Plumbers and installers cut plastic pressure and waste pipe all day, often up a ladder or in a trench with one hand on the pipe. A saw leaves swarf in the pipe and a slanted end that seats badly in its fitting. They need a hand-held pipe cutter that works with one hand and leaves a square, clean end.

The tool is used outdoors and on building sites, in rain and dust, and is carried in a pouch. It must lock shut with its edge covered. Blades wear, so the user must be able to change one on site without tools. It sells in the middle of the market: cost matters, but a tool that tires the hand or breaks early will come back. A cut may take several squeezes.

| Need | Target or limit |
|---|---|
| Pipe | PVC, PP-R, PEX and PE, 16 to 42.2 mm outside |
| Force that the toughest pipe asks at the edge | 2 kN |
| Squeeze for that cut, one hand | 300 N at most |
| Squeezes from wide open to fully shut | 15 at most |
| Length | 260 mm at most |
| Mass | 500 g at most |
| Life | 5,000 cuts in the largest pipe |
| Blade change | by hand, no tools |
| Storage | locked shut, edge covered |
| Volume | 100,000 a year |

## Design

**What one hand can give**

The blade has to cross 42 mm of pipe against up to 2 kN. If a hand pulls 100 mm from a lever's pivot and swings it 36.5 degrees, it travels 100 × 0.637 = 64 mm. Doing the cut in one squeeze would take at least 2000 × 42 / 64 = 1.3 kN, over four times the limit. A lever four times as long breaks the length limit. So the cut is split into steps, and something must hold the blade between them.

A screw feed would also give the force, but it needs a second hand to turn it. I choose a ratchet: a swinging blade with teeth on its heel, one pawl that drives and one that holds.

**Tooth, pawl and lever**

The blade turns on a pin beside the pipe cradle. Its edge has a shallow point about 28 mm from that pin, so 2 kN there is 56 N·m. The drive pawl pushes the teeth at an arm of about 29 mm, with 56 / 0.029 = 1.93 kN. The pawl's pin sits 12.6 mm from the lever's pivot, so the hand gives 1930 × 12.6 / 100 = 243 N before friction.

That arm is a compromise. At 15 mm the hand would need 290 N before friction. At 10 mm the pawl would rise only 5.9 mm, or 11.7 degrees of blade, which leaves little over a 10 degree tooth for slack. At 12.6 mm it rises 7.4 mm, or about 14.7 degrees.

With 10 degrees a tooth, the 108 degrees from open to shut take 11 squeezes. Teeth of 7.5 degrees would take 15, right at the limit, and be smaller for the same load.

I size the load path for the whole 300 N reaching the pawl at the end of the stroke, where its arm on the lever has shrunk to 10 mm: 300 × 100 / 10 = 3.0 kN. The pipe then pushes back with 3.0 × 29 / 28 = 3.1 kN, and the blade pin carries both, 6.1 kN.

**A blade with a shallow point**

The blade is 2.5 mm O1 tool steel, hardened to about 55 HRC. Two straight edges meet at 150 degrees, so on small pipe the point enters the wall first and flattens the pipe less. The bevels are 15 mm wide. The blade is blanked with its teeth, hardened and then ground.

The cradle has a 21.3 mm radius for the 21.1 mm of the largest pipe. Wide open, the blade stays 22 mm from the cradle's centre. At the end of the last squeeze the edge is 2.1 mm beyond the cradle.

**A body split along the blade**

A one-piece casting would need a core 2.8 mm thin and as large as the blade, which would not last. Two halves parted on the blade's plane each carry 1.4 mm of the slot, and leave the blade 0.3 mm of play before coating. They also open up the rooms for the pawls and springs.

Glass-filled nylon would be lighter, but I estimate about 100 MPa in the jaw, roughly what damp nylon bears at all. The halves are die-cast A380 aluminium, which yields at about 160 MPa. At this volume die casting pays for its tools. It asks for draft and even walls, so pockets up to 8.5 mm deep turn the solid into walls and ribs. Bores are reamed, and powder coat covers the outside.

The lever is cast in the same alloy as a channel that holds both pawls, with a cross bridge under the bumper that ends its stroke.

**Pins and pawls**

The blade pin and pawl pin are cold-headed 42CrMo4, hardened and ground. The blade pin's 4.9 mm nose has 18.9 mm² of section; even with all 6.1 kN on it, the shear is 323 MPa. The pivot bolt carries 2.8 kN at two sections. Its tapped end leaves 14.8 mm² there, so 1400 / 14.8 = 95 MPa.

The drive pawl is a folded saddle of 1.6 mm C45, with its torsion spring between the legs. The holding pawl is a thick flat shape with a bore, which suits pressing and sintering.

**Letting go without a button**

A separate release button would add pieces and need a thumb. Instead, pulling the lever open past its rest turns the holding pawl off the teeth, then draws the drive pawl clear. A spring swings the blade open.

That spring hooks to a return arm behind the blade, not to the blade itself. The arm's 5 mm lug sits in an open notch of the blade, so a worn blade slides out and the spring stays hooked. The lug runs in a track in both halves, whose end stops the blade before its edge can reach the jaw.

**Changing the blade by thumb**

A screwed pin would need a tool. Here a 0.8 mm plate of hard 301 strip forks into a groove in the blade pin. An acetal slider draws it back 2.8 mm against a spring, and the pin pushes out to the rear. The pin is stepped, so it goes in from the rear only.

**Grips and latch**

Each grip is a PP shell overmoulded with TPE. The shell gives a stiff saddle and the rubber gives hold; four rubber studs snap into the casting, so there is no glue. A latch of PA6-GF30 hooks the lever's tip. Held shut after a last squeeze, the lever keeps the edge inside the jaw.

**Bought parts**

Two M4 × 16 body screws, an M3 × 10 handle screw and an M4 × 6 pivot screw; two clevis pins as spring rod and plunger; two DIN 6799 rings; a DIN 137 washer at the pivot; and a wave washer that gives the latch its friction.

**Order of assembly**

1. Into the rear half go the return arm with its spring, the plunger with its spring, the latch, the blade and the wave washer.
2. The front half, with the lever spring captive on its rod, closes the body.
3. The lever takes its grip, both pawls, the drive pawl's spring, the pawl pin and its ring, and is pushed into the closed body.
4. The pivot bolt, blade pin, washer and pivot screw follow. The body screws are tightened last, while bolt and pin hold the bores in line.
5. Slider spring, lock plate, slider and upper grip finish the tool.

**Check against the brief**

| Target | Verdict |
|---|---|
| Pipe 16 to 42.2 mm | Met: cradle 42.6 mm across, open blade 22 mm from its centre |
| 2 kN at 300 N | Missed with dry pins, at an estimated 310 N; 280 to 300 N greased, to be tested. Handle and lever must grow 10 mm, so that the hand pulls 110 mm from the pivot: 310 × 100 / 110 = 282 N dry, an estimate to be tested too. To keep the reach, the lever must rest 3 degrees further in, which leaves about 13 degrees of blade a squeeze; 300 N then loads the pawl with up to 300 × 110 / 10 = 3.3 kN and the blade pin with 6.7 kN |
| 15 squeezes | Met: 11 |
| One hand | Not shown: the grips are about 100 mm apart at rest and 135 mm with the lever pulled open to free the blade. Users must try both; if one hand can't do it, rest and release must move inward |
| 260 mm | Met: 237 mm, or 247 mm with the longer handle |
| 500 g | Estimated at 400 g before handle and lever grow and the castings thicken; to be tested by weighing |
| 5,000 cuts | To be tested |
| Square, clean end | To be tested |
| Rain and dust | To be tested; nothing is sealed |
| Blade change | Needs no tool; the pin's end sits 0.4 mm below the face, so pushing it out by thumb is to be tested |
| Locked, edge covered | Missed: the edge is covered only if the blade is shut before latching, and the latch also hooks with the edge bare. The blade must block it until shut, through an added piece, as the latch sits about 100 mm beyond the blade's reach; how has to be worked out |
| 100,000 a year | Not shown: every made piece has a tooled process, but the tools' output and the assembly time have to be worked out |
| Middle price | Not costed; pieces and assembly must be priced before release |

**Weak spots still open**

- The lever is near what A380 bears for many loads, beside its bridge and at its two bores. It needs a fatigue test at 300 N.
- The holding pawl's neck and the blade spring's hooks are highly stressed; the life test must watch both, and a crack in either calls for a wider neck or a softer spring.
- Only about 4.5 mm of metal stands between the rear blade-pin bore and the cradle. The cut pushes the pin mainly upward, and only near its end partly toward the cradle.
- The reach is wide: about 100 mm across the grips where the hand pulls. If that tires users, the lever must rest further in than the 3 degrees above.
- A lever let fly from shut can cost an empty blade one tooth.
- Two hands on something that will not cut will overload the castings. This one I can't accept, as a snapped casting can throw a hand onto the edge: lever and halves must be thickened to bear a two-handed squeeze, whose force has to be measured, and pawls, pins and blade must be tested under it too. That adds mass, and whether the estimated 100 g to spare is enough has to be weighed.

The model that follows still has the old handle length, lever rest, latch and castings. I won't release it until all four are changed.

design.py (build123d, millimetres) builds the pieces and their assembly, and ends with product, the parts list, where each made piece names the folder of its shop programs. Its other words: bodies: what moves as one, the first standing still; joins: how the copies of a body hold; joints: a tree, each at 0 in the pose drawn; after: joints that move first; holds_by: the pair that keeps a setting, or hand, or load; flexible: thin and springy; stops: copies that meet at the end of a range; followers: pushed along until they touch; springs: their two ends; order: each copy with the way it comes from, and how far; show: about six seconds of the product at work; stands: false if it is held, hung or bolted down; comes_out: pulls right out; prop: only held or worked on; yearly: how many are made in a year; spec: the ratings, loads, sizes and flows of such a product; aside: pushed off its place meanwhile. Part 1 of 2:

FILE: design.py
"""Ratcheting shear for plastic pipe to 42 mm.

Flat outlines are corners (x, y, radius) in the tool's middle plane, about the blade pin
(the lever's about its pivot, the latch's about its post); z is the distance from that plane.
"""
from functools import cache
from math import cos, radians, sin, tan

from build123d import *


def polar(r, angle, centre=(0, 0)):
    return centre[0] + r * cos(radians(angle)), centre[1] + r * sin(radians(angle))


# Axes and travels
HEIGHT = 48  # of the blade pin over the floor
PIVOT_AT, LATCH_AT = (19.8, -30.9), (142, 67.3)
PAWL_AT = (12.6, 0.3)  # on the lever
TILT = -17  # of the head's steps, panel and slider
LEVER_OPEN, LEVER_SHUT = -26, 36.5
BLADE_OPEN, BLADE_SHUT, STROKE = -56, 54, 12  # one squeeze turns the blade by STROKE
LATCH_SHUT, LATCH_LUG, SLIDER_TRAVEL = -46, 231, 2.8
BORE, PAWL_BORE, NOSE_BORE, PLAY = 6, 5, 5, 0.1  # blade pin and pivot bolt; pawl pin; the blade pin's nose

# Body halves, outside
DRAFT, CORE_DRAFT, RIM = 2, 3, 1.3
CRADLE_AT, CRADLE_R = (-29, -0.7), 21.3  # takes 1-1/4 in pipe, 42.2 outside
LIP, THROAT = polar(CRADLE_R, 197, CRADLE_AT), polar(CRADLE_R, 15, CRADLE_AT)
BODY = [(*polar(4.2, 107, LIP), 2), (-54.5, -6, 6), (-61.2, -7.8, 2), (-61.2, -24.5, 37), (-41.2, -47.4, 28), (-18.5, -47.4, 15), (28, -37.9, 8.5),
        (23.2, -12.5, 28), (50.5, 19.5, 85), (101, 46.5, 150), (150.3, 62.7, 6.5), (147.5, 75, 6.5), (120, 72, 50),
        (60, 50, 50), (34, 46, 10), (24.5, 51.3, 7), (*polar(20.5, 105, THROAT), 8)]
WAIST, BAND, JAW, PANEL, HEAD, HANDLE_TAPER = 10.6, 11, 12.2, 13.2, 12.1, 1.15  # half widths
HEAD_STEP, JAW_STEP, JAW_CREASE, JAW_BEVEL = 14.4, -23.5, -38, 7
HEAD_ZONE = [(-30, HEAD_STEP), (200, HEAD_STEP), (200, 130), (-30, 130)]
JAW_ZONE = [(-80, 0), (-28, 0), (-28, JAW_STEP), (18, JAW_STEP), (18, -9.5), (45, -19.5), (45, -70), (-80, -70)]
BAND_ZONE = [(15, 20), (15, 3), (45, 13.2), (45, 20)]
PANEL_PAD = [(4.5, -32.5, 2), (19, -32.5, 2), (19, 24, 2), (4.5, 24, 2)]
HEX_AF, HEX_HIGH, HEX_SEAT, HEX_TURN = 11, 3.8, 11.5, 37  # the pivot bolt's head, in a pocket that keeps it from turning
SCREWS, SCREW_SEAT, SCREW_SINK_D = [(-29.9, -38.9), (39.7, 24.6)], 6, 9.2
TIP_SCREW, TIP_SCREW_SEAT, TIP_SINK_D = (122, 62.8), 4.3, 6.8  # under the grip
RECESS = [(0, 6.5, 0.6), (-4.8, -0.8, 4), (-4.8, -21.3, 4.6), (4.8, -21.3, 4.6), (4.8, -0.8, 4)]
RECESS_FLOOR, RECESS_BACK = 7.5, 3.3

# Body halves, inside: rooms as (corners, depth)
SLOT = 1.4
BLADE_ROOM = ([(-59, 60), (-59, -21, 25), (-43, -38, 1.5), (-30, -32.4, 10), (10, -32.4, 10), (31, -18, 10),
               (39, 10, 30), (24, 32, 15), (15, 34, 1.5), (18.4, 43.3, 1), (17.2, 46), (17.2, 60)], SLOT)
STOP_FACE = LEVER_OPEN - 90  # the wall that the lever's heel meets
LEVER_ROOM = ([(12.3, -17.3, 3), (12.3, -35.4, 4), polar(7.6, STOP_FACE, PIVOT_AT), polar(16, STOP_FACE, PIVOT_AT), (36, -45), (36, -4), (22, -17.3, 3)], 9)
PAWL_ROOM = ([(20.5, -20), (40, -20), (40, 4.5), (24, 4.5, 2), (23, -8, 10)], 6.3)
TAIL_ROOM = ([(-11.2, -32.2, 0.5), (-11.2, -39.5, 0.5), (20, -39.5), (20, -30.6), (9.6, -30.6, 1), (8, -32.2, 1)], 3.7)
LATCH_STOP = LATCH_LUG + LATCH_SHUT - 1  # the drafted wall that the latch's lug meets
LATCH_ROOM = ([(-14, 14), (-14, 3.3, 0.8), (-5.4, 3.3), polar(5.4, LATCH_STOP), (*polar(7, LATCH_STOP), 0.4),
               (-6.2, -6.2, 6.5), (2, -8), (14, -8), (14, 14)], 4.15)
TRACK_W, TRACK_DEEP, TRACK_SLACK = 5.9, 4.7, 0.75  # the return arm's lug runs in it; its ends stop the arm and the shut blade
ARM_ROOM = ([(-6.9, 15.2), (-5, -1.5, 5), (-3.9, -3.6, 1), (-7.7, -15.7, 2), (-5, -17.5), (14.5, -14), (17.8, 0), (8, 15)], 3.5)  # it cups the arm's hub while the pin is out
BLADE_SPRING_ROOM = ([(-26.7, -36.9, 2.2), (-22.3, -41.2, 2.2), (9.4, -14.8, 3), (19, -14.8, 1.3), (20, -7, 1.3), (17.2, -6, 1.3),
                      (18.8, 9.3, 2.8), (11, 9.3, 2.8), (8.8, -0.9, 10), (0.1, -9.8, 4), (-4.6, -9.8, 3)], 8)  # it leaves a boss round the blade pin
POCKETS = [  # between the walls and ribs of both halves: (depth, corners)
    (8.5, [(-58.6, -10.5), (-52.5, -9), (-48.5, -15.5), (-56, -22.5)]),
    (8.5, [(-47.2, -17.2), (-39, -23), (-46.5, -36), (-55, -24.5)]),
    (8.5, [(-37.2, -23.7), (-31, -25), (-31, -32), (-36, -35), (-37.5, -41.8), (-44.8, -37.3)]),
    (8.5, [(-22.5, -44.5), (-13.4, -43.4), (-13.4, -36.8)]),
    (8.5, [(-9, -38.7), (-1, -38.2), (-1, -33.2), (-9, -33.2)]),
    (8.5, [(1, -38.2), (9, -37.7), (9, -33.2), (1, -33.2)]),
    (8.5, [(-2.5, 9), (2, 9), (10, 23.3), (-2.5, 21)]),
    (8.5, [(-9.8, 22), (11, 25.7), (18, 43), (-7.5, 26)]),
    (8.5, [(6, 11.5), (22, 11.5), (12, 23.5)]),
    (8.5, [(13, 26), (24, 13), (33, 19), (32.5, 30), (20, 36.5), (17, 36)]),
    (8.3, [(22, 9.5), (24, 6.5), (35, 6.5), (48, 19), (37, 17.5)]),
    (6.5, [(21, 38.2), (34, 31.5), (46, 32), (45, 37.7), (23, 44.2)]),
    (6.5, [(47, 20.5), (50, 20), (62, 29.5), (58, 40), (48, 37.7)]),
    (6, [(64, 30.7), (79, 39), (75.5, 47.8), (60, 41)]),
    (5.5, [(81, 40), (97, 47), (94, 55.7), (77.5, 48.7)]),
    (5.2, [(99, 47.8), (118, 54.5), (116, 64), (96, 56.5)]),
    (4.8, [(127, 57.7), (134, 60.2), (133, 68), (127, 67)])]
FRONT_POCKETS = [(8.3, [(6.5, -3), (6, 9.5), (17, 9.5), (20.5, 5), (19.5, -14.8), (4.5, -14.8)]),
                 (RECESS_BACK, [(-4.8, -3.3), (2.1, -5.4), (0, -12.4), (-6.9, -10.3)])]
REAR_POCKETS = [(8.5, [(-5, -29.7), (10, -17.4), (10, -27.7), (5, -29.7)]), (8.5, [(-29, -25.2), (-19.5, -24.8), (-29, -35.5)])]
POCKET_R, FLOOR_R = 1.3, 0.8
PEG_AT, PEG_D, PEG_HIGH, POST_D = (-22, -36.5), 3, 3, 4
POST_SLOT, POST_SLOT_LEAN = (5.4, POST_D + 0.3), 32  # along the line to the peg

# The lever's return spring and its rod, along their own x in the front half
ROD_LEAN, ROD_OFFSET, ROD_Z, ROD_TRAVEL = 190, 9, 5.9, 6
ROD_AT = polar(4.1, ROD_LEAN, polar(ROD_OFFSET, ROD_LEAN - 90, PIVOT_AT))
ROD, PLUNGER, ROD_HEAD_T = (3, 30, 5), (4, 16, 6), 1  # ISO 2341 clevis pins: shank, length, head
GUIDE, GUIDE_D, ROD_SLACK = (23, 28), ROD[0] + PLAY, 0.2  # the drilled wall that the rod slides in; its ring meets that wall just past the lever's rest
ROD_ROOMS = [([(-3, -3.9), (GUIDE[0] + 0.45, -3.9, 1), (GUIDE[0] + 0.45, 3.9, 1), (7.5, 3.9, 1), (0, 9), (-3, 9)], LEVER_ROOM[1]),
             ([(GUIDE[1] - 0.45, -4.4, 1), (42, -4.4, 3), (42, 4.4, 3), (GUIDE[1] - 0.45, 4.4, 1)], 9.4)]
CLIP, ROD_CLIP = (7, 3.2, 0.6, 2.6), (6, 2.3, 0.6, 1.9)  # DIN 6799 rings for the pawl pin and the rod: outside, groove, thickness, gap

# Grips: a hard shell under a rubber skin, which it borders; rows (x, crown, corner radius), the seam on the handle, and the handle under it
SHELL_T, SHELL_RIM = 1, 1.8
SHOULDER, SHOULDER_EASE = 5, 0.3  # the handle is rounder than the shell, which so seats on its crown and flanks
GRIP_WALL, GRIP_DRAFT, GRIP_PULL, CORE_LEAN = 1.8, 2.5, 22, (0.5, 1.7)
UPPER_ROWS = [(25, 50, 1.6), (31, 47.7, 2), (37, 45.3, 3.5), (44, 43.8, 5.5), (51, 43.8, 7), (59, 46.2, 8), (70, 51.3, 8), (82, 56.7, 8),
              (95, 62.1, 7.8), (108, 67, 7.5), (120, 70.7, 7), (130, 73, 5), (142, 74.2, 2.5)]
UPPER_SEAM = [(-70, 57), (21.5, 57), (34, 38.5, 28), (56, 30, 33), (100, 51.7, 200), (140.7, 64, 8), (138, 80), (170, 80), (170, -60), (-70, -60)]
UPPER_CORE = [(10, 52.5, 8), (10, 10, 8), (160, 10, 8), (160, 75, 8), (122, 69, 100), (88, 56.8, 150), (49, 39, 28)]
THUMB_NOTCH = [(128.5, 66), (150, 66), (150, 85), (120, 85)]
UPPER_GROOVES = [(61, 47), (70.5, 51.5), (80, 55.8), (88.5, 59.4), (96.5, 62.7), (104, 65.6), (111, 68), (117.5, 70), (123, 71.4)]
UPPER_LUGS = [(52.5, 41.5), (67.5, 47.5), (86, 55.6), (107.2, 63.6)]
LUG_D, LUG_HEAD, LUG_NECK = 3.5, 5, 2.9  # the neck is a little shorter than the wall is thick, so that it draws the grip down

# Lever
LEVER = [(7.9, -7.7, 1.2), (8.7, 2.2, 6), (19, 11, 14), (48.6, 19.4, 90), (115.6, 8.2, 300), (155.8, -5.6, 6), (155.3, -17.8, 4), (129.6, -10.8, 20), (39.6, -8.1, 20)]
NOSE = [(-6.6, 6.5, 6.4), (-6.6, -6.6, 6.5), (0.6, -6.6), (0.6, -7.7), (19, -7.7), (23.6, 10.5), (5, 8.1, 3), (2.5, 6.5, 3)]
HORN = [(-4.2, 3), (5.5, 3), (5.5, 8.1), (-6.75, 13.2, 2)]  # on the front cheek, for the rod
HEEL = [(0, -5), (0, -9.7, 0.6), (8.6, -7.7), (8.6, -5)]  # meets the body when the lever is pulled open
LEVER_HALF, LEVER_DRAFT, LEVER_TAPER, LOWER_WALL, NOSE_HALF, NOSE_DRAFT = 9.8, 1.5, 0.7, 1.5, 8.6, 1
CHANNEL_HALF, CHANNEL_TAPER, CHEEK_HALF, CHEEK_END, FLOOR = 6, 0.5, 3.6, 4.6, -5
BRIDGE_R, BRIDGE_FOOT, TIGHT_R = 2.5, 4, 0.7  # the bridge blends into the walls and the floor; only the pawl and the hook need tight corners
CHANNEL = [  # from the nose to the tip, with the bridge between the second and the third: (radius at the walls, corners)
    (TIGHT_R, [(CHEEK_END - 1.2, 30, 1), (CHEEK_END, FLOOR, 0.8), (24, FLOOR, 0.8), (25.2, 30, 1)]),
    (BRIDGE_R, [(14, 30, 3), (15, FLOOR, 3), (27, FLOOR, 15), (46.4, 2.4, BRIDGE_FOOT), (47.3, 30, 3)]),
    (BRIDGE_R, [(50.9, 30, 3), (51.8, 2.2, BRIDGE_FOOT), (77.6, 5.1, 100), (119.6, -2.4, 200), (146.1, -8.9, 3), (147.8, 30, 3)]),
    (TIGHT_R, [(139.2, 30, 1), (140.8, -7.6, 0.8), (151.4, -10.2, 0.8), (153.1, 30, 1)])]
CHEEKS = [(-10, -12), (0, -12), (0, FLOOR), (10, FLOOR), (10, 20), (-10, 20)]
FORK = [(146.9, -24), (147.6, -7.3, 0.5), (159.6, -9.9), (159.6, -24)]  # takes the hook
BUMPER = [(46.8, 14), (51.4, 14), (51.2, 20.3, 2), (47, 20.3, 2)]
BUMPER_FOOT, SEAM_R = 1, 0.8  # fillets round the bumper and in the step that the grip lies in
LOWER_HALF = 10.1
LOWER_ROWS = [(15, -8.2, 3), (21, -8.9, 4), (27, -9.5, 5), (33, -9.3, 6), (38, -7.3, 6.5), (44, -4.8, 6.5), (50, -4.1, 6.5), (57, -5.6, 6.5),
              (62, -4.4, 6.5), (68, -2, 6.5), (77, -0.9, 6.5), (88, -2.1, 6.5), (103, -4.7, 6.5), (120, -8, 6.5), (135, -11.7, 5.5), (149, -16.3, 3)]
LOWER_SEAM = [(-20, -16), (11.4, -16), (45.6, 11.7, 58), (104.6, 6.5, 250), (145.4, -5.3, 7), (146.6, -24), (170, -24), (170, 40), (-20, 40)]
LOWER_CORE = [(0, -7.3, 6), (29.3, -7.3, 17), (43.6, -1.7, 25), (77.6, 2.1, 100), (119.6, -5.4, 200), (165, -16.4, 6), (165, 30, 6), (0, 30, 6)]
LOWER_GROOVES = [(66.5, -2.4), (70.5, -1.5), (74.5, -1), (78.5, -0.9), (82.5, -1.3)]
LOWER_LUGS = [(64, 0.6), (88, 0.2), (110, -3.7), (132, -8.4)]

# Blade
BLADE_T, BEVEL, LAND, HONE, KEEN = 2.5, 15, 0.35, 20, 0.04  # bevel width; its land is honed at 20 deg a side
ROOT_R, TIP_R, PITCH, TEETH, FIRST_FLANK, UNDERCUT = 29, 31.8, 10, 13, -71, 0.5
PAWL_NOSE = 0.8  # the radius of both pawls' noses, which bed in the roots
EDGE = [(-52.2, 13.2), (-27.6, -1), (-7, -1)]
FLANKS = [FIRST_FLANK + k * PITCH for k in range(TEETH)]
NOTCH = [(17.7, 26, 1), (12.05, 10.35, 2.55), (7.55, 11.1, 2.55), (9.4, 32.7, 4)]  # takes the return arm's lug
BLADE = [(*EDGE[0], 0.5), (*EDGE[1], 0.5), (*EDGE[2], 0.8), (-6, -4.6, 2), (6.2, -10.7, 20), (*polar(TIP_R, FIRST_FLANK - UNDERCUT), 0.4),
         *[corner for a in FLANKS[1:] for corner in ((*polar(ROOT_R, a), PAWL_NOSE + 0.05), (*polar(TIP_R, a - UNDERCUT), 0.4))],
         *NOTCH, (-11, 35.5, 22), (-23.5, 28.5, 2.7), (-24.7, 33.5, 2.5), (-21.5, 38.5, 2.1), (-33, 37, 22), (-51.5, 22.5, 20)]
EYE_AT, EYE_D = (-24.7, 15.4), 7.8
SLIT, SLIT_W = [(-11, 27.3), (-4, 27.6)], 3.2

# Return arm, behind the blade on its pin: its lug swings the blade open, and meets both halves before the edge can
ARM_LUG_R, ARM_LUG_TURN, ARM_LUG_D, ARM_LUG_HALF, ARM_REST = 17, 52, 5, 4.4, BLADE_OPEN - 1
ARM_LUG_AT = polar(ARM_LUG_R, ARM_LUG_TURN)
HOOK_AT, HOOK_D, HOOK_END = polar(14.5, -50), 3, -7.7
ARM = [(-4.5, 1.9, 4.4), (-4.5, -4.5, 4.4), (0.9, -4.5, 2), (9, -14.1, 2.1), (12.4, -11.3, 2.1), (3.9, -1.2, 3), (11.6, 12.2), (9.3, 14)]
ARM_Z = -1.5, -3.3

# Pawls
HOLDING_PAWL = [(5.05, 16.1, PAWL_NOSE), (4.1, 9.8, 3), (0.9, 4.6, 2), (-4.6, 4.6, 4.3), (-4.6, -2.2, 1), (-7.6, -4.6, 1), (-8.6, -8.4, 1),
                (-0.05, -7.6, 0.3), (-0.05, -4.7), (4.2, -4.7, 4.6), (6.35, 10, 3.6), (8, 12.5, 1)]
HOLDING_PAWL_W, HOLDING_STOP = 6.4, 1
PAWL_T, PAWL_BEND, PAWL_HALF, PAWL_LEAN = 2 * PAWL_NOSE, 2.4, 5.4, -57.5  # the drive pawl is a folded saddle
WEB_TIP, WEB_BACK, WEB_TOP, NOSE_WIDE = -21.2, -8, 10.7, 4.4
PAWL_LEG = [(WEB_TIP, 5.6, 1), (-6, -0.3, 4), (-1, -7.5, 1), (6.5, -1, 4.4), (1.5, 5.4, 5), (WEB_BACK, 5.4, 0.8)]

# Latch
LATCH = [(-8.3, 3.35, 0.4), (-2, 3.35), (0, 0), (*polar(6.5, LATCH_LUG), 0.3), (0, -8.1, 6), (5.5, -4, 3), (7, -2.6, 2), (19, -2.6, 1.3), (16.7, -8, 1),
         (14.5, -7.2, 0.5), (13.6, -9, 0.7), (17.8, -10.8, 2.2), (21.8, -2, 3), (31.3, -2.8, 1), (20, 5, 25), (8, 6.5, 40), (-3, 6.5, 5), (-8.3, 4.8, 0.5)]
THUMB = [(-6.2, 4), (1.8, 4), (0.8, 8.1, 0.5), (-1, 8.1, 0.5), (-2, 6.8, 0.4), (-3.2, 6.8, 0.4), (-3.6, 8.5, 0.5), (-5.5, 8.3, 0.5)]
LATCH_POCKET = [(4.8, -1, 0.8), (26, -0.4, 0.6), (17, 3.4, 10), (2, 4.8, 0.8)]
LATCH_HALF, LATCH_HUB, THUMB_HALF, WASHER_ROOM = 3.9, 9.6, 2.3, 0.4
WAVE = 9, 4.3, 0.15, 1  # the latch's friction washer: outside, bore, strip, height as drawn into the latch (1.4 when free)

# Slider and lock plate, along the recess
SLIDER_TOP, SLIDER_END, SLIDER_W, SLIDER_HIGH = -4.8, -16.5, 7.6, 12
LEG_Y, LEG_LONG, LEG_T, LEGS_W, BARB = -6.8, 2.4, 0.9, 4.7, 0.7
PLATE_T, PLATE_W, PIN_GROOVE, FORK_END = 0.8, 8.7, 4, 0.8  # the fork reaches past the pin's centre
FORK_HALF = (PIN_GROOVE + PLAY) / 2
TROUGH_END, TROUGH = -16.4, 3
LOCK_PLATE = [(PLATE_W / 2, SLIDER_END, 3), (PLATE_W / 2, -1.6, 1), (3, FORK_END, 0.4), (FORK_HALF, FORK_END, 0.3), (FORK_HALF, -PIN_GROOVE / 2, 2),
              (-FORK_HALF, -PIN_GROOVE / 2, 2), (-FORK_HALF, FORK_END, 0.3), (-3, FORK_END, 0.4), (-PLATE_W / 2, -1.6, 1), (-PLATE_W / 2, SLIDER_END, 3)]
LOCK_WINDOW = [(x * (LEGS_W / 2 + BARB + 0.05), LEG_Y + y * (LEG_LONG / 2 + 0.1), 0.3) for x, y in ((1, 1), (-1, 1), (-1, -1), (1, -1))]

# Coil springs: wire, outside diameter, active coils, free length
LEVER_SPRING, PAWL_SPRING, SLIDER_SPRING, BLADE_SPRING = (0.8, 5.4, 15, 28), (1.3, 6.9, 10, 25), (0.4, 2.8, 9, 10.4), (0.5, 4.4, 34, 25)
LEVER_SPRING_ENDS = [(*polar(x, ROD_LEAN, ROD_AT), ROD_Z) for x in (ROD_HEAD_T, GUIDE[0])]
PLUNGER_AT = (11.5, -35.9, 0)
PAWL_SPRING_ENDS = (PLUNGER_AT[0] - ROD_HEAD_T, *PLUNGER_AT[1:]), (-11, *PLUNGER_AT[1:])
HOOK_REACH = (Vector(HOOK_AT) - Vector(PEG_AT)).normalized() * 1.8  # each hook passes behind its post
BLADE_SPRING_ENDS = Vector(*PEG_AT, -5.6) - HOOK_REACH, Vector(*HOOK_AT, -5.6) + HOOK_REACH
STEM_Y = LEG_Y - LEG_LONG / 2
SLIDER_SPRING_ENDS = [(*polar(-y, TILT - 90), RECESS_FLOOR - TROUGH / 2) for y in (TROUGH_END, STEM_Y)]
COIL_WIRE, COIL_R, COIL_PITCH, COIL_TURNS, COIL_FREE = 0.6, 3, 0.75, 5, 65  # the drive pawl's torsion spring
COIL_LEGS, COIL_HEADINGS = (9, 14.5), (167, 55)

# Bolt and pins as corners (r, z)
SHANK, PAWL_SHANK, PIN_NOSE = (BORE - PLAY) / 2, (PAWL_BORE - PLAY) / 2, (NOSE_BORE - PLAY) / 2
GROOVE_AT, PIN_STEP, PIN_END = (RECESS_FLOOR - 0.2, RECESS_FLOOR + PLATE_T + 0.6), (BLADE_T / 2, 2.1), 10.2  # the groove leaves room for the halves' coat; the step lets the pin in from the rear only
BLADE_PIN = [(4.2, -WAIST - 1.8, 0.5), (4.2, -WAIST), (SHANK, -WAIST), (SHANK, PIN_STEP[0]), (PIN_NOSE, PIN_STEP[1]), (PIN_NOSE, GROOVE_AT[0]), (PIN_GROOVE / 2, GROOVE_AT[0]),
             (PIN_GROOVE / 2, GROOVE_AT[1]), (PIN_NOSE, GROOVE_AT[1]), (PIN_NOSE, PIN_END, 0.6)]
PAWL_HEAD, PAWL_TAIL, CLIP_AT = 9.8, 2, -10.6
CLIP_GROOVE = CLIP_AT - 0.02, CLIP_AT + CLIP[2] + 0.03

PAWL_PIN = [(PAWL_TAIL, CLIP_AT - 1.6, 0.4), (PAWL_TAIL, CLIP_GROOVE[0]), (CLIP[1] / 2, CLIP_GROOVE[0]), (CLIP[1] / 2, CLIP_GROOVE[1]), (PAWL_TAIL, CLIP_GROOVE[1]),
            (PAWL_TAIL, CLIP_AT + 0.8), (PAWL_SHANK, CLIP_AT + 1.6), (PAWL_SHANK, PAWL_HEAD), (3.3, PAWL_HEAD), (3.3, PAWL_HEAD + 1.5, 0.5)]
PIVOT_WASHER, PIVOT_WASHER_ROOM = (12, 6.4, 0.5), 0.9  # DIN 137 wave washer: outside, bore, strip; its room before the halves' coat; it is drawn flat
BOLT_END, BOLT_TAP, BOLT_HOLE = -JAW - PIVOT_WASHER_ROOM, 8, 9.5  # the pivot screw presses that washer on the rear ear, and seats before the ears can pinch the lever

BOLT = [(SHANK - 0.3, BOLT_END), (SHANK, BOLT_END + 0.6), (SHANK, HEX_SEAT), (6.4, HEX_SEAT), (6.4, HEX_SEAT + HEX_HIGH - 0.7), (5.2, HEX_SEAT + HEX_HIGH)]

# Pipe
PIPE_D, PIPE_WALL, PIPE_FRONT, PIPE_BACK, KERF = 33.4, 2.6, 18, 200, 1.3  # 1 in pipe, drawn parted at the kerf
PIPE_AT = polar(CRADLE_R - PIPE_D / 2, -90, CRADLE_AT)

TILTED, ON_ROD = Rot(0, 0, TILT), Location(ROD_AT, ROD_LEAN)
ALONG_ROD = Location((0, 0, ROD_Z), (0, 90, 0))


def face(corners):
    """A closed outline through corners (x, y) or (x, y, radius)."""
    with BuildSketch() as sketch:
        with BuildLine():
            FilletPolyline([c[:2] for c in corners], radius=[(*c, 0)[2] for c in corners], close=True)
        make_face()
    return sketch.face() if sketch.face().normal_at().Z > 0 else -sketch.face()


def prism(outline, start, end, taper=0, rim=0):
    """The outline from z = start to z = end, narrowing by the taper, with the far rim rounded."""
    with BuildPart() as part:
        extrude(outline if isinstance(outline, Face) else face(outline), abs(end - start))
        if taper:
            draft(part.faces().sort_by(Axis.Z)[1:-1], Plane.XY, taper)
        if rim:
            fillet(part.faces().sort_by(Axis.Z)[-1].edges(), rim)
        if end < start:
            mirror(about=Plane.XY, mode=Mode.REPLACE)
    return Pos(0, 0, start) * part.part


def grown(corners, by):
    return offset(face(corners), by, kind=Kind.INTERSECTION, mode=Mode.PRIVATE).face() if by else face(corners)


def pin(at, d, start, end, taper=0, rim=0):
    return Pos(*at) * prism(Face(Wire.make_circle(d / 2)), start, end, taper, rim)


def flank(half, along=0, up=0):
    """A side face, half from the middle plane at the origin, that closes in along x and upward by these angles."""
    return Plane((0, 0, half), z_dir=(tan(radians(along)), tan(radians(up)), 1))


def slab(outline, flanks, rim, taper=0):
    """The outline from the middle plane out to its side faces, with a rounded rim."""
    with BuildPart() as part:
        add(prism(outline, 0, 15, taper))
        for plane in flanks:
            split(bisect_by=plane, keep=Keep.BOTTOM)
        if len(flanks) > 1:
            fillet(side_edges(part, 2), 10)
        if rim:
            fillet(side_edges(part, 1), rim)
    return part.part


def side_edges(part, shared):
    """The rim of the side faces (1), or the crease between them (2)."""
    edges = [e for f in part.faces() if f.normal_at().Z > 0.9 for e in f.edges()]
    return [e for e in set(edges) if edges.count(e) == shared]


def both(half):
    with BuildPart() as part:
        add(half)
        mirror(about=Plane.XY)
    return part.part


def half_width(half, along, x):
    return half - x * tan(radians(along))


@cache
def body_outline():
    with BuildSketch() as sketch:
        with BuildLine():
            FilletPolyline(LIP, *[c[:2] for c in BODY], THROAT, radius=[c[2] for c in BODY])
            ThreePointArc(THROAT, polar(CRADLE_R, -90, CRADLE_AT), LIP)
        make_face()
    return sketch.face() if sketch.face().normal_at().Z > 0 else -sketch.face()


def grip_skin(rows, side, half, along, inset=0):
    """A grip's outer body: a loft along x of rounded sections, with its crown up (side 1) or down (-1)."""
    with BuildPart() as skin:
        for x, crown, radius in rows:
            w = half_width(half, along, x) - inset
            top, foot, wide = crown - side * inset, crown - side * 24, w + 24 * tan(radians(GRIP_DRAFT))
            with BuildSketch(Plane((x, 0, 0), x_dir=(0, 0, -1), z_dir=(1, 0, 0))):
                add(face([(-wide, foot), (wide, foot), (w, top, radius - inset), (-w, top, radius - inset)]))
        loft()
    return skin.part


def grooves(places, angle, half, deep, inner):
    """Shallow grooves across a crown, which run out down the sides."""
    with BuildPart() as cuts:
        add([Pos(*at) * Rot(0, 0, angle) * prism([(-half, 2), (-0.3, -deep), (0.3, -deep), (half, 2)], -15, 15) for at in places])
        add(inner, mode=Mode.SUBTRACT)
    return cuts.part


def lug(at, angle, head=True):
    """A mushroom stud of a grip's rubber, which passes through its shell, or the hole for it in the handle; it points down before it is turned."""
    r, barb, top = LUG_D / 2, LUG_HEAD / 2, SHELL_T + 0.55
    profile = [(r, top), (r, -LUG_NECK), (barb, -LUG_NECK), (barb, -LUG_NECK - 0.5), (r - 0.5, -LUG_NECK - 2.5)] if head else [(r + 0.05, top), (r + 0.05, -LUG_NECK - 2)]
    with BuildPart() as stud:
        revolve(face([(0, top), *profile, (0, profile[-1][1])]), Axis.Y)
    return Pos(*at) * Rot(0, 0, angle) * stud.part


@cache
def upper_seat(shell=False, ease=0):
    """All of one side that is handle and not grip; or that with the grip's shell."""
    wall, rim = SHELL_T * shell, SHELL_RIM * shell
    with BuildPart() as seat:
        add(prism(grown(UPPER_SEAM, rim), 0, 30, DRAFT))
        add(slab(grown(UPPER_CORE, wall), [flank(HEAD - GRIP_WALL + wall, *CORE_LEAN)], SHOULDER + wall + ease, DRAFT))
    return seat.part


@cache
def half_outside(front):
    """A body half before it is hollowed."""
    outline = body_outline()
    bevel = Plane((0, JAW_CREASE, JAW), z_dir=(0, -tan(radians(JAW_BEVEL)), 1))
    with BuildPart() as half:
        add(slab(outline, [flank(WAIST)], RIM, DRAFT) & TILTED * prism([(-80, -60), (45, -60), (45, 18), (-80, 18)], 0, 15))
        for flanks, zone in (([flank(HEAD, HANDLE_TAPER)], HEAD_ZONE), ([flank(BAND)], BAND_ZONE), ([flank(JAW), Plane(TILTED * bevel.location)], JAW_ZONE)):
            add(slab(outline, flanks, RIM, DRAFT) & TILTED * prism(zone, 0, 15, 8))
        add(TILTED * prism(PANEL_PAD, WAIST - 0.5, PANEL, 15, 0.5))
        add(upper_seat(ease=SHOULDER_EASE), mode=Mode.INTERSECT)
        if front:
            for at in SCREWS:
                add(pin(at, SCREW_SINK_D + 0.3, JAW + 0.5, SCREW_SEAT, CORE_DRAFT + 1), mode=Mode.SUBTRACT)
            add(pin(TIP_SCREW, TIP_SINK_D + 0.3, WAIST - 1, TIP_SCREW_SEAT, CORE_DRAFT + 1), mode=Mode.SUBTRACT)
            add(TILTED * prism(RECESS, WAIST + 0.5, RECESS_FLOOR, CORE_DRAFT + 1), mode=Mode.SUBTRACT)
            top, end, w = LEG_Y + LEG_LONG / 2 + 0.7, LEG_Y - LEG_LONG / 2 - SLIDER_TRAVEL - 0.35, LEGS_W / 2 + 0.15
            add(TILTED * prism([(-w, end, 0.8), (w, end, 0.8), (w, top, 0.8), (-w, top, 0.8)], RECESS_BACK, RECESS_FLOOR + 1, -1), mode=Mode.SUBTRACT)
            add(TILTED * prism([(-1.6, TROUGH_END, 0.4), (1.6, TROUGH_END, 0.4), (1.6, LEG_Y), (-1.6, LEG_Y)], RECESS_FLOOR + 1, RECESS_FLOOR - TROUGH), mode=Mode.SUBTRACT)
            add(prism([(*polar((HEX_AF + 0.4) / 2 / cos(radians(30)), HEX_TURN + 60 * k, PIVOT_AT), 0.5) for k in range(6)], JAW + 0.5, HEX_SEAT, CORE_DRAFT), mode=Mode.SUBTRACT)
    return half.part


@cache
def half_inside(front):
    """What the core takes out of a body half."""
    with BuildPart() as hollow:
        add([prism(corners, 0, depth, CORE_DRAFT) for corners, depth in (BLADE_ROOM, TAIL_ROOM)])
        with BuildSketch(mode=Mode.PRIVATE) as track:
            SlotArc(Edge.make_three_point_arc(*[polar(ARM_LUG_R, ARM_LUG_TURN + a) for a in (ARM_REST + TRACK_SLACK, 0, BLADE_SHUT - TRACK_SLACK)]), TRACK_W)
        add(prism(track.sketch.face(), 0, TRACK_DEEP, CORE_DRAFT))
        add([prism(corners, 0, depth, CORE_DRAFT, 0.5) for corners, depth in (LEVER_ROOM, PAWL_ROOM)])
        add(Pos(*LATCH_AT) * prism(LATCH_ROOM[0], 0, LATCH_ROOM[1], CORE_DRAFT))
        add([prism([(*c, POCKET_R) for c in corners], 0, depth, CORE_DRAFT, FLOOR_R) for depth, corners in POCKETS + (FRONT_POCKETS if front else REAR_POCKETS)])
        add([lug(at, GRIP_PULL, head=False) for at in UPPER_LUGS])
        if front:
            add([ON_ROD * prism(corners, 0, depth, CORE_DRAFT, 0.4) for corners, depth in ROD_ROOMS])
            for at, d in (*[(at, 4.7) for at in SCREWS], (TIP_SCREW, 3.6)):
                add(pin(at, d, 0, SCREW_SEAT + 1, 1))
            add(pin(PEG_AT, PEG_D + 0.35, 0, PEG_HIGH + 2, CORE_DRAFT))
            with BuildSketch(Pos(*LATCH_AT), mode=Mode.PRIVATE) as slot:
                SlotOverall(*POST_SLOT, rotation=POST_SLOT_LEAN)
            add(prism(slot.sketch.face(), 0, LATCH_ROOM[1] + PEG_HIGH, 1))
            add(pin(LATCH_AT, LATCH_HUB, 0, LATCH_ROOM[1] + WASHER_ROOM))
        else:
            add(prism(ARM_ROOM[0], 0, ARM_ROOM[1], CORE_DRAFT))
            add(prism(BLADE_SPRING_ROOM[0], 0, BLADE_SPRING_ROOM[1], CORE_DRAFT, FLOOR_R))
    return hollow.part


def half_pegs():
    """The blade spring's anchor and the latch's post, which also set the halves to each other."""
    with BuildPart() as pegs:
        add(pin(PEG_AT, PEG_D + 0.35, BLADE_SPRING_ROOM[1] + 0.3, 0, 1))
        add(pin(PEG_AT, PEG_D - 0.05, 0, -PEG_HIGH, CORE_DRAFT, 0.5))
        add(pin(LATCH_AT, POST_D, LATCH_ROOM[1] + 0.5, -LATCH_ROOM[1] - PEG_HIGH + 0.5, 0.75, 0.5))
    return pegs.part


def make_front_half():
    with BuildPart() as half:
        add(half_outside(True))
        add(half_inside(True), mode=Mode.SUBTRACT)
        add(turned([(NOSE_BORE / 2 + PIN_STEP[1], 0), (NOSE_BORE / 2, PIN_STEP[1]), (NOSE_BORE / 2, 15)]), mode=Mode.SUBTRACT)
        add(pin(PIVOT_AT, BORE, 0, 15), mode=Mode.SUBTRACT)
        add(ON_ROD * ALONG_ROD * pin((0, 0), GUIDE_D, GUIDE[0] - 1, GUIDE[1] + 1), mode=Mode.SUBTRACT)
    return half.part


def make_rear_half():
    with BuildPart() as half:
        add(half_outside(False))
        add(half_inside(False), mode=Mode.SUBTRACT)
        add(half_pegs())
        for at, d in (((0, 0), BORE), (PIVOT_AT, BORE), *[(at, 4) for at in SCREWS], (TIP_SCREW, 3)):
            add(pin(at, d, 0, 15), mode=Mode.SUBTRACT)
        mirror(about=Plane.XY, mode=Mode.REPLACE)
    return half.part


@cache
def upper_skin():
    with BuildPart() as skin:
        add(grip_skin(UPPER_ROWS, 1, HEAD - 0.2, HANDLE_TAPER))
        add(grooves(UPPER_GROOVES, GRIP_PULL, 2, 5.5, grip_skin(UPPER_ROWS, 1, HEAD - 0.2, HANDLE_TAPER, 0.4)), mode=Mode.SUBTRACT)
    return skin.part


def thumb_notch(rim=0):
    half = LATCH_ROOM[1] + 0.2 + rim
    return prism(grown(THUMB_NOTCH, rim), -half, half)


def make_upper_shell():
    with BuildPart() as shell:
        add(both(upper_seat(True)))
        add(thumb_notch(SHELL_RIM))
        add(upper_skin(), mode=Mode.INTERSECT)
        add([both(upper_seat()), thumb_notch(), *[lug(at, GRIP_PULL) for at in UPPER_LUGS]], mode=Mode.SUBTRACT)
    return shell.part


def make_upper_grip():
    with BuildPart() as grip:
        add(upper_skin())
        add([both(upper_seat(True)), thumb_notch(SHELL_RIM)], mode=Mode.SUBTRACT)
        add([lug(at, GRIP_PULL) for at in UPPER_LUGS])
    return grip.part


@cache
def lower_seat(shell=False):
    """All that is lever and not grip; or that with the grip's shell."""
    wall, rim = SHELL_T * shell, SHELL_RIM * shell
    with BuildPart() as seat:
        add(prism(grown(LOWER_SEAM, rim), -30, 30))
        add(both(slab(grown(LOWER_CORE, wall), [flank(LEVER_HALF - LOWER_WALL + wall, LEVER_TAPER, -LEVER_DRAFT)], 4.7 + wall)))
        if not shell:
            fillet(seat.edges(Select.NEW), SEAM_R)
    return seat.part


@cache
def lever_outside():
    with BuildPart() as lever:
        add(both(slab(LEVER, [flank(LEVER_HALF, LEVER_TAPER, -LEVER_DRAFT)], 1)))
        add(both(slab(NOSE, [flank(NOSE_HALF, 0, NOSE_DRAFT)], 0)))
        add(slab(HORN, [flank(NOSE_HALF, 0, NOSE_DRAFT)], 0))
        add(both(slab(HEEL, [flank(NOSE_HALF, 0, NOSE_DRAFT)], 0, CORE_DRAFT)))
        add(lower_seat(), mode=Mode.INTERSECT)
        add(both(slab(BUMPER, [flank(CHANNEL_HALF + 2.3, 0, CORE_DRAFT)], 0)))
        fillet([e for e in lever.edges(Select.NEW) if e.center().X > BUMPER[0][0] - 1], BUMPER_FOOT)
        add(both(slab(FORK, [flank(LATCH_HALF + 0.5, 0, CORE_DRAFT)], 0)), mode=Mode.SUBTRACT)
    return lever.part


@cache
def lever_inside():
    """What the core takes out of the lever."""
    with BuildPart() as hollow:
        add([both(slab(corners, [flank(CHANNEL_HALF, CHANNEL_TAPER, -DRAFT)], radius)) for radius, corners in CHANNEL])
        add(both(slab(CHEEKS, [flank(CHEEK_HALF, 0, -DRAFT)], 0)))
        add([lug(at, 180, head=False) for at in LOWER_LUGS])
    return hollow.part


def make_lever():
    with BuildPart() as lever:
        add(lever_outside())
        add(lever_inside(), mode=Mode.SUBTRACT)
        for at, d in (((0, 0), BORE), (PAWL_AT, PAWL_BORE)):
            add(pin(at, d, -12, 12), mode=Mode.SUBTRACT)
    return lever.part


@cache
def lower_skin():
    with BuildPart() as skin:
        add(grip_skin(LOWER_ROWS, -1, LOWER_HALF, LEVER_TAPER))
        add(grooves(LOWER_GROOVES, 180, 1.1, 2.5, grip_skin(LOWER_ROWS, -1, LOWER_HALF, LEVER_TAPER, 0.3)), mode=Mode.SUBTRACT)
    return skin.part


def make_lower_shell():
    with BuildPart() as shell:
        add(lower_skin())
        add(lower_seat(True), mode=Mode.INTERSECT)
        add([lower_seat(), *[lug(at, 180) for at in LOWER_LUGS]], mode=Mode.SUBTRACT)
    return shell.part


def make_lower_grip():
    with BuildPart() as grip:
        add(lower_skin())
        add(lower_seat(True), mode=Mode.SUBTRACT)
        add([lug(at, 180) for at in LOWER_LUGS])
    return grip.part


def bevel_lines():
    """The two lengths of the edge as the wheel follows them, each drawn on past the point where they meet."""
    tip, point, heel = map(Vector, EDGE)
    return [(tip + (tip - point) * 0.2, point + (point - tip) * 0.2), (point + (point - heel) * 0.3, heel - Vector(0.2, 0))]

def make_blade():
    with BuildPart() as blade:
        with BuildSketch():
            add(face(BLADE))
            for at, d in (((0, 0), BORE), (EYE_AT, EYE_D)):
                with Locations(at):
                    Circle(d / 2, mode=Mode.SUBTRACT)
            SlotArc(Edge.make_line(*SLIT), SLIT_W, mode=Mode.SUBTRACT)
        extrude(amount=BLADE_T / 2, both=True)
        rise, hone = (BLADE_T - LAND) / 2 / BEVEL, tan(radians(HONE))
        knee = (LAND - KEEN) / 2 / (hone - rise)
        wedge = [(-0.05, KEEN / 2 - 0.05 * hone), (knee, KEEN / 2 + knee * hone), (BEVEL, BLADE_T / 2), (BEVEL, 2), (-0.05, 2)]
        for start, end in bevel_lines():
            across = Plane(start, x_dir=Vector(0, 0, 1).cross(end - start), z_dir=end - start)
            add([across * prism([(x, side * z) for x, z in wedge], 0, (end - start).length) for side in (1, -1)], mode=Mode.SUBTRACT)
    return blade.part


def make_return_arm():
    with BuildPart() as arm:
        add(prism(ARM, *ARM_Z))
        add(pin(ARM_LUG_AT, ARM_LUG_D, -ARM_LUG_HALF, ARM_LUG_HALF))
        add(pin(HOOK_AT, HOOK_D, ARM_Z[1], HOOK_END))
        add(pin((0, 0), BORE + PLAY, *ARM_Z), mode=Mode.SUBTRACT)
    return arm.part


def make_holding_pawl():
    with BuildPart() as pawl:
        with BuildSketch():
            add(face(HOLDING_PAWL))
            Circle(BORE / 2, mode=Mode.SUBTRACT)
        extrude(amount=HOLDING_PAWL_W / 2, both=True)
    return pawl.part


def make_drive_pawl():
    with BuildPart() as pawl:
        with BuildSketch():
            add(face([(WEB_BACK, WEB_TOP), (WEB_TIP, WEB_TOP), *PAWL_LEG]))
            Circle(PAWL_BORE / 2, mode=Mode.SUBTRACT)
        extrude(amount=PAWL_HALF, both=True)
        with BuildSketch(Plane.YZ):  # the fold
            for wall, mode in ((0, Mode.ADD), (PAWL_T, Mode.SUBTRACT)):
                top, half, r = WEB_TOP - wall, PAWL_HALF - wall, PAWL_BEND + PAWL_T - wall
                add(face([(-15, -half), (top, -half, r), (top, half, r), (-15, half)]), mode=mode)
        extrude(amount=30, both=True, mode=Mode.INTERSECT)
        with BuildSketch():  # the round nose
            with Locations((WEB_TIP + PAWL_NOSE, WEB_TOP - PAWL_NOSE)):
                Rectangle(PAWL_T, 2 * PAWL_T, align=(Align.MAX, Align.CENTER))
                Circle(PAWL_NOSE + 0.01, mode=Mode.SUBTRACT)
        extrude(amount=NOSE_WIDE / 2, both=True, mode=Mode.SUBTRACT)
    return pawl.part


def coil_path():
    """The drive pawl spring's centre line: lower leg, coils (wound clockwise), upper leg."""
    turns = COIL_TURNS + (COIL_HEADINGS[0] - COIL_HEADINGS[1]) / 360
    coils = Pos(0, 0, -turns * COIL_PITCH / 2) * Rot(0, 0, COIL_HEADINGS[0] + 90) * Edge.make_helix(COIL_PITCH, turns * COIL_PITCH, COIL_R, lefthand=True)
    lower, upper = (Vector(polar(length, heading)) for length, heading in zip(COIL_LEGS, COIL_HEADINGS))
    return [Edge.make_line(coils @ 0 - lower, coils @ 0), coils, Edge.make_line(coils @ 1, coils @ 1 + upper)]


def make_drive_pawl_spring():
    path = Wire(coil_path())
    with BuildPart() as spring:
        with BuildSketch(Plane(path @ 0, z_dir=path % 0)):
            Circle(COIL_WIRE / 2)
        sweep(path=path)
    return spring.part


def fitted(ends):
    return (Vector(ends[1]) - Vector(ends[0])).length


def make_spring(sizes, ends):
    # A coil spring is drawn as the tube that it fills, without its hooks or end coils
    wire, outer, *_ = sizes
    with BuildPart() as spring:
        with BuildSketch():
            Circle(outer / 2)
            Circle(outer / 2 - wire, mode=Mode.SUBTRACT)
        extrude(amount=fitted(ends))
    return spring.part


@cache
def latch_outside():
    with BuildPart() as latch:
        add(both(prism(face(LATCH).fuse(Face(Wire.make_circle(LATCH_HUB / 2))).face(), 0, LATCH_HALF, 1)))
        add(both(prism(THUMB, 0, THUMB_HALF)))
    return latch.part


def latch_inside():
    """The pocket in the rear face, and the eye."""
    with BuildPart() as hollow:
        add(prism(LATCH_POCKET, -LATCH_HALF - 0.1, LATCH_HALF - 2, 1))
        add(pin((0, 0), POST_D + 0.3, -5, 5))
    return hollow.part


def make_latch():
    with BuildPart() as latch:
        add(latch_outside())
        add(latch_inside(), mode=Mode.SUBTRACT)
    return latch.part


def slider_legs():
    """Two snap legs and, between them, the stem that the spring pushes; its ramp loads the spring as the slider goes in."""
    top, catch, w = RECESS_FLOOR + PLATE_T, RECESS_BACK - 0.3, LEGS_W / 2
    leg = [(w, top), (w, catch), (w + BARB, catch), (w + BARB, catch - 0.2), (w - 0.1, catch - 1.2), (w - LEG_T, catch - 1.2), (w - LEG_T, top)]
    with BuildPart() as legs:
        add(Plane.XZ.offset(-LEG_Y) * prism(leg, -LEG_LONG / 2, LEG_LONG / 2))
        mirror(about=Plane.YZ)
        back, foot = LEG_Y + LEG_LONG / 2, catch - 1.2
        add(Plane.YZ * prism([(STEM_Y, top), (STEM_Y, RECESS_FLOOR - TROUGH), (back - 0.3, foot), (back, foot), (back, top)], -0.6, 0.6))
    return legs.part


def slider_button():
    w = SLIDER_W / 2
    with BuildPart() as button:
        add(prism([(-w, SLIDER_END, 3.2), (w, SLIDER_END, 3.2), (w, SLIDER_TOP, 3.2), (-w, SLIDER_TOP, 3.2)], RECESS_FLOOR + PLATE_T, SLIDER_HIGH, 4, 0.6))
        for k in range(-2, 3):
            y = (SLIDER_TOP + SLIDER_END) / 2 + 1.9 * k
            add(Plane.YZ * prism([(y - 0.5, SLIDER_HIGH + 0.1), (y, SLIDER_HIGH - 0.5), (y + 0.5, SLIDER_HIGH + 0.1)], -5, 5), mode=Mode.SUBTRACT)
    return button.part


def make_slider():
    with BuildPart() as slider:
        add(slider_button())
        add(slider_legs())
    return slider.part


def make_lock_plate():
    with BuildPart() as plate:
        with BuildSketch(Plane.XY.offset(RECESS_FLOOR)):
            add(face(LOCK_PLATE))
            add(face(LOCK_WINDOW), mode=Mode.SUBTRACT)
        extrude(amount=PLATE_T)
    return plate.part


def turned(profile):
    """A round piece about z, from its corners (r, z)."""
    with BuildPart() as part:
        with BuildSketch(Plane.XZ):
            add(face([(0, profile[0][1]), *profile, (0, profile[-1][1])]))
        revolve(axis=Axis.Z)
    return part.part


def make_blade_pin():
    return turned(BLADE_PIN)


def make_pawl_pin():
    return turned(PAWL_PIN)


def make_pivot_bolt():
    with BuildPart() as bolt:
        add(turned(BOLT))
        with BuildSketch():
            RegularPolygon(HEX_AF / 2, 6, major_radius=False)
        extrude(amount=40, both=True, mode=Mode.INTERSECT)
        for d, deep in ((4, BOLT_TAP), (3.3, BOLT_HOLE)):  # M4
            add(pin((0, 0), d, BOLT_END, BOLT_END + deep), mode=Mode.SUBTRACT)
    return bolt.part


def make_screw(d, length, head, high):
    """ISO 7045 pan head screw with a cross recess."""
    with BuildPart() as screw:
        add(turned([(d / 2 - 0.4, -length), (d / 2, -length + 0.4), (d / 2, 0), (head / 2, 0), (head / 2, 0.6 * high, 0.4 * high), (0.25 * head, high, 0.3 * head)]))
        for angle in (20, 110):
            add(Rot(0, 0, angle) * Plane.XZ.location * prism([(-0.6 * d, high + 0.1), (-0.3 * d, 0.3 * high), (0.3 * d, 0.3 * high), (0.6 * d, high + 0.1)], -d / 8, d / 8), mode=Mode.SUBTRACT)
    return screw.part


def make_clevis_pin(d, length, head, groove=None):
    """ISO 2341, from the top of its head; the groove is for a DIN 6799 ring."""
    r, end, root, wide = d / 2, ROD_HEAD_T + length, ROD_CLIP[1] / 2, ROD_CLIP[2] + 0.04
    neck = [(r, groove), (root, groove), (root, groove + wide), (r, groove + wide)] if groove else []
    return turned([(head / 2, 0, 0.2), (head / 2, ROD_HEAD_T), (r, ROD_HEAD_T), *neck, (r, end - 0.8), (r - 0.5, end)])


def make_ring(outer, bore, thick, gap=0):
    """A washer, a length of pipe or, with a gap, an E-clip."""
    with BuildPart() as ring:
        with BuildSketch():
            Circle(outer / 2)
            Circle(bore / 2, mode=Mode.SUBTRACT)
            if gap:
                Rectangle(outer, gap, align=(Align.MIN, Align.CENTER), mode=Mode.SUBTRACT)
        extrude(amount=thick)
    return ring.part


def make_wave_washer():
    outer, bore, thick, high = WAVE
    with BuildPart() as washer:
        with BuildSketch(Plane.XZ):
            with BuildLine():
                crest = Spline([(k * outer / 4, (high - thick) * (k % 2)) for k in range(-2, 3)], tangents=[(1, 0)] * 5)
                add(Pos(0, thick) * crest)
                for end in (0, 1):
                    Line(crest @ end, crest @ end + (0, thick))
            make_face()
        extrude(amount=outer, both=True)
        add(make_ring(outer, bore, high), mode=Mode.INTERSECT)
    return washer.part


TOOL = Location((0, 0, HEIGHT), (90, 0, 0))
ON_LEVER = TOOL * Pos(*PIVOT_AT)
ON_PAWL = ON_LEVER * Pos(*PAWL_AT)


def between(ends):
    along = Vector(ends[1]) - Vector(ends[0])
    return TOOL * Plane(ends[0], x_dir=along.cross(Vector(0, 0, 1)), z_dir=along).location


if __name__ == "__main__":
    assembly = Compound(children=[
        TOOL * make_front_half(),  # Front half-1
        TOOL * make_rear_half(),  # Rear half-1
        TOOL * make_upper_shell(),  # Upper shell-1
        TOOL * make_upper_grip(),  # Upper grip-1
        TOOL * make_blade(),  # Blade-1
        TOOL * make_return_arm(),  # Return arm-1
        TOOL * make_blade_pin(),  # Blade pin-1
        between(BLADE_SPRING_ENDS) * make_spring(BLADE_SPRING, BLADE_SPRING_ENDS),  # Blade spring-1
        TOOL * TILTED * make_lock_plate(),  # Lock plate-1
        TOOL * TILTED * make_slider(),  # Slider-1
        between(SLIDER_SPRING_ENDS) * make_spring(SLIDER_SPRING, SLIDER_SPRING_ENDS),  # Slider spring-1
        ON_LEVER * make_lever(),  # Lever-1
        ON_LEVER * make_lower_shell(),  # Lower shell-1
        ON_LEVER * make_lower_grip(),  # Lower grip-1
        between(LEVER_SPRING_ENDS) * make_spring(LEVER_SPRING, LEVER_SPRING_ENDS),  # Lever spring-1
        TOOL * ON_ROD * ALONG_ROD * make_clevis_pin(*ROD, GUIDE[1] + ROD_SLACK),  # Spring rod-1
        TOOL * ON_ROD * ALONG_ROD * Pos(0, 0, GUIDE[1] + ROD_SLACK) * make_ring(*ROD_CLIP),  # Rod retaining ring-1
        ON_LEVER * Rot(0, 0, HEX_TURN) * make_pivot_bolt(),  # Pivot bolt-1
        ON_LEVER * Pos(0, 0, BOLT_END) * make_ring(*PIVOT_WASHER),  # Pivot washer-1
        ON_LEVER * Location((0, 0, BOLT_END), (180, 0, 0)) * make_screw(4, 6, 8, 3.1),  # Pivot screw-1
        ON_LEVER * make_holding_pawl(),  # Holding pawl-1
        between(PAWL_SPRING_ENDS) * make_spring(PAWL_SPRING, PAWL_SPRING_ENDS),  # Holding pawl spring-1
        TOOL * Location(PLUNGER_AT, (0, -90, 0)) * make_clevis_pin(*PLUNGER),  # Plunger-1
        ON_PAWL * Rot(0, 0, PAWL_LEAN) * make_drive_pawl(),  # Drive pawl-1
        ON_PAWL * make_drive_pawl_spring(),  # Drive pawl spring-1
        ON_PAWL * make_pawl_pin(),  # Pawl pin-1
        ON_PAWL * Location((0, 0, CLIP_AT), (0, 0, 180)) * make_ring(*CLIP),  # Retaining ring-1
        TOOL * Pos(*LATCH_AT) * make_latch(),  # Latch-1
        TOOL * Pos(*LATCH_AT, LATCH_ROOM[1] + WASHER_ROOM - WAVE[3]) * make_wave_washer(),  # Wave washer-1
        *[TOOL * Pos(*at, SCREW_SEAT) * make_screw(4, 16, 8, 3.1) for at in SCREWS],  # Body screw
        TOOL * Pos(*TIP_SCREW, TIP_SCREW_SEAT) * make_screw(3, 10, 5.6, 2.4),  # Handle screw-1
        TOOL * Pos(*PIPE_AT, -PIPE_BACK) * make_ring(PIPE_D, PIPE_D - 2 * PIPE_WALL, PIPE_BACK - KERF),  # Pipe-1
        TOOL * Pos(*PIPE_AT, KERF) * make_ring(PIPE_D, PIPE_D - 2 * PIPE_WALL, PIPE_FRONT - KERF),  # Offcut-1
    ])


def world(x, y, z=0):
    return list((TOOL * Pos(x, y, z)).position)


def made(folder, material, finish):
    return {"folder": folder, "material": material, "finish": finish}


def squeeze(start):
    """One stroke from a held tooth: the drive pawl takes up its slack, feeds the blade, and slips back."""
    return [{"move": {"lever": 5.5}, "seconds": 0.1, "steady": True},
            {"move": {"lever": LEVER_SHUT, "blade": start + STROKE}, "seconds": 0.4, "steady": True},
            {"move": {"lever": 0, "blade": start + PITCH}, "seconds": 0.3}]


PAWL_PIN_AT = (PIVOT_AT[0] + PAWL_AT[0], PIVOT_AT[1] + PAWL_AT[1])
FRONT, REAR, BLACK = [0, -1, 0], [0, 1, 0], "blackened steel"
DOWN_RECESS = [sin(radians(TILT)), 0, -cos(radians(TILT))]
INTO_GUIDE = [cos(radians(ROD_LEAN)), 0, sin(radians(ROD_LEAN))]
OFF_HANDLE = [-sin(radians(GRIP_PULL)), 0, cos(radians(GRIP_PULL))]
SPRING_TIPS = [world(*(Vector(PAWL_PIN_AT) + tip)) for tip in (coil_path()[0] @ 0, coil_path()[2] @ 1)]
product = {
    "name": "Ratcheting plastic pipe cutter",
    "yearly": 100000,
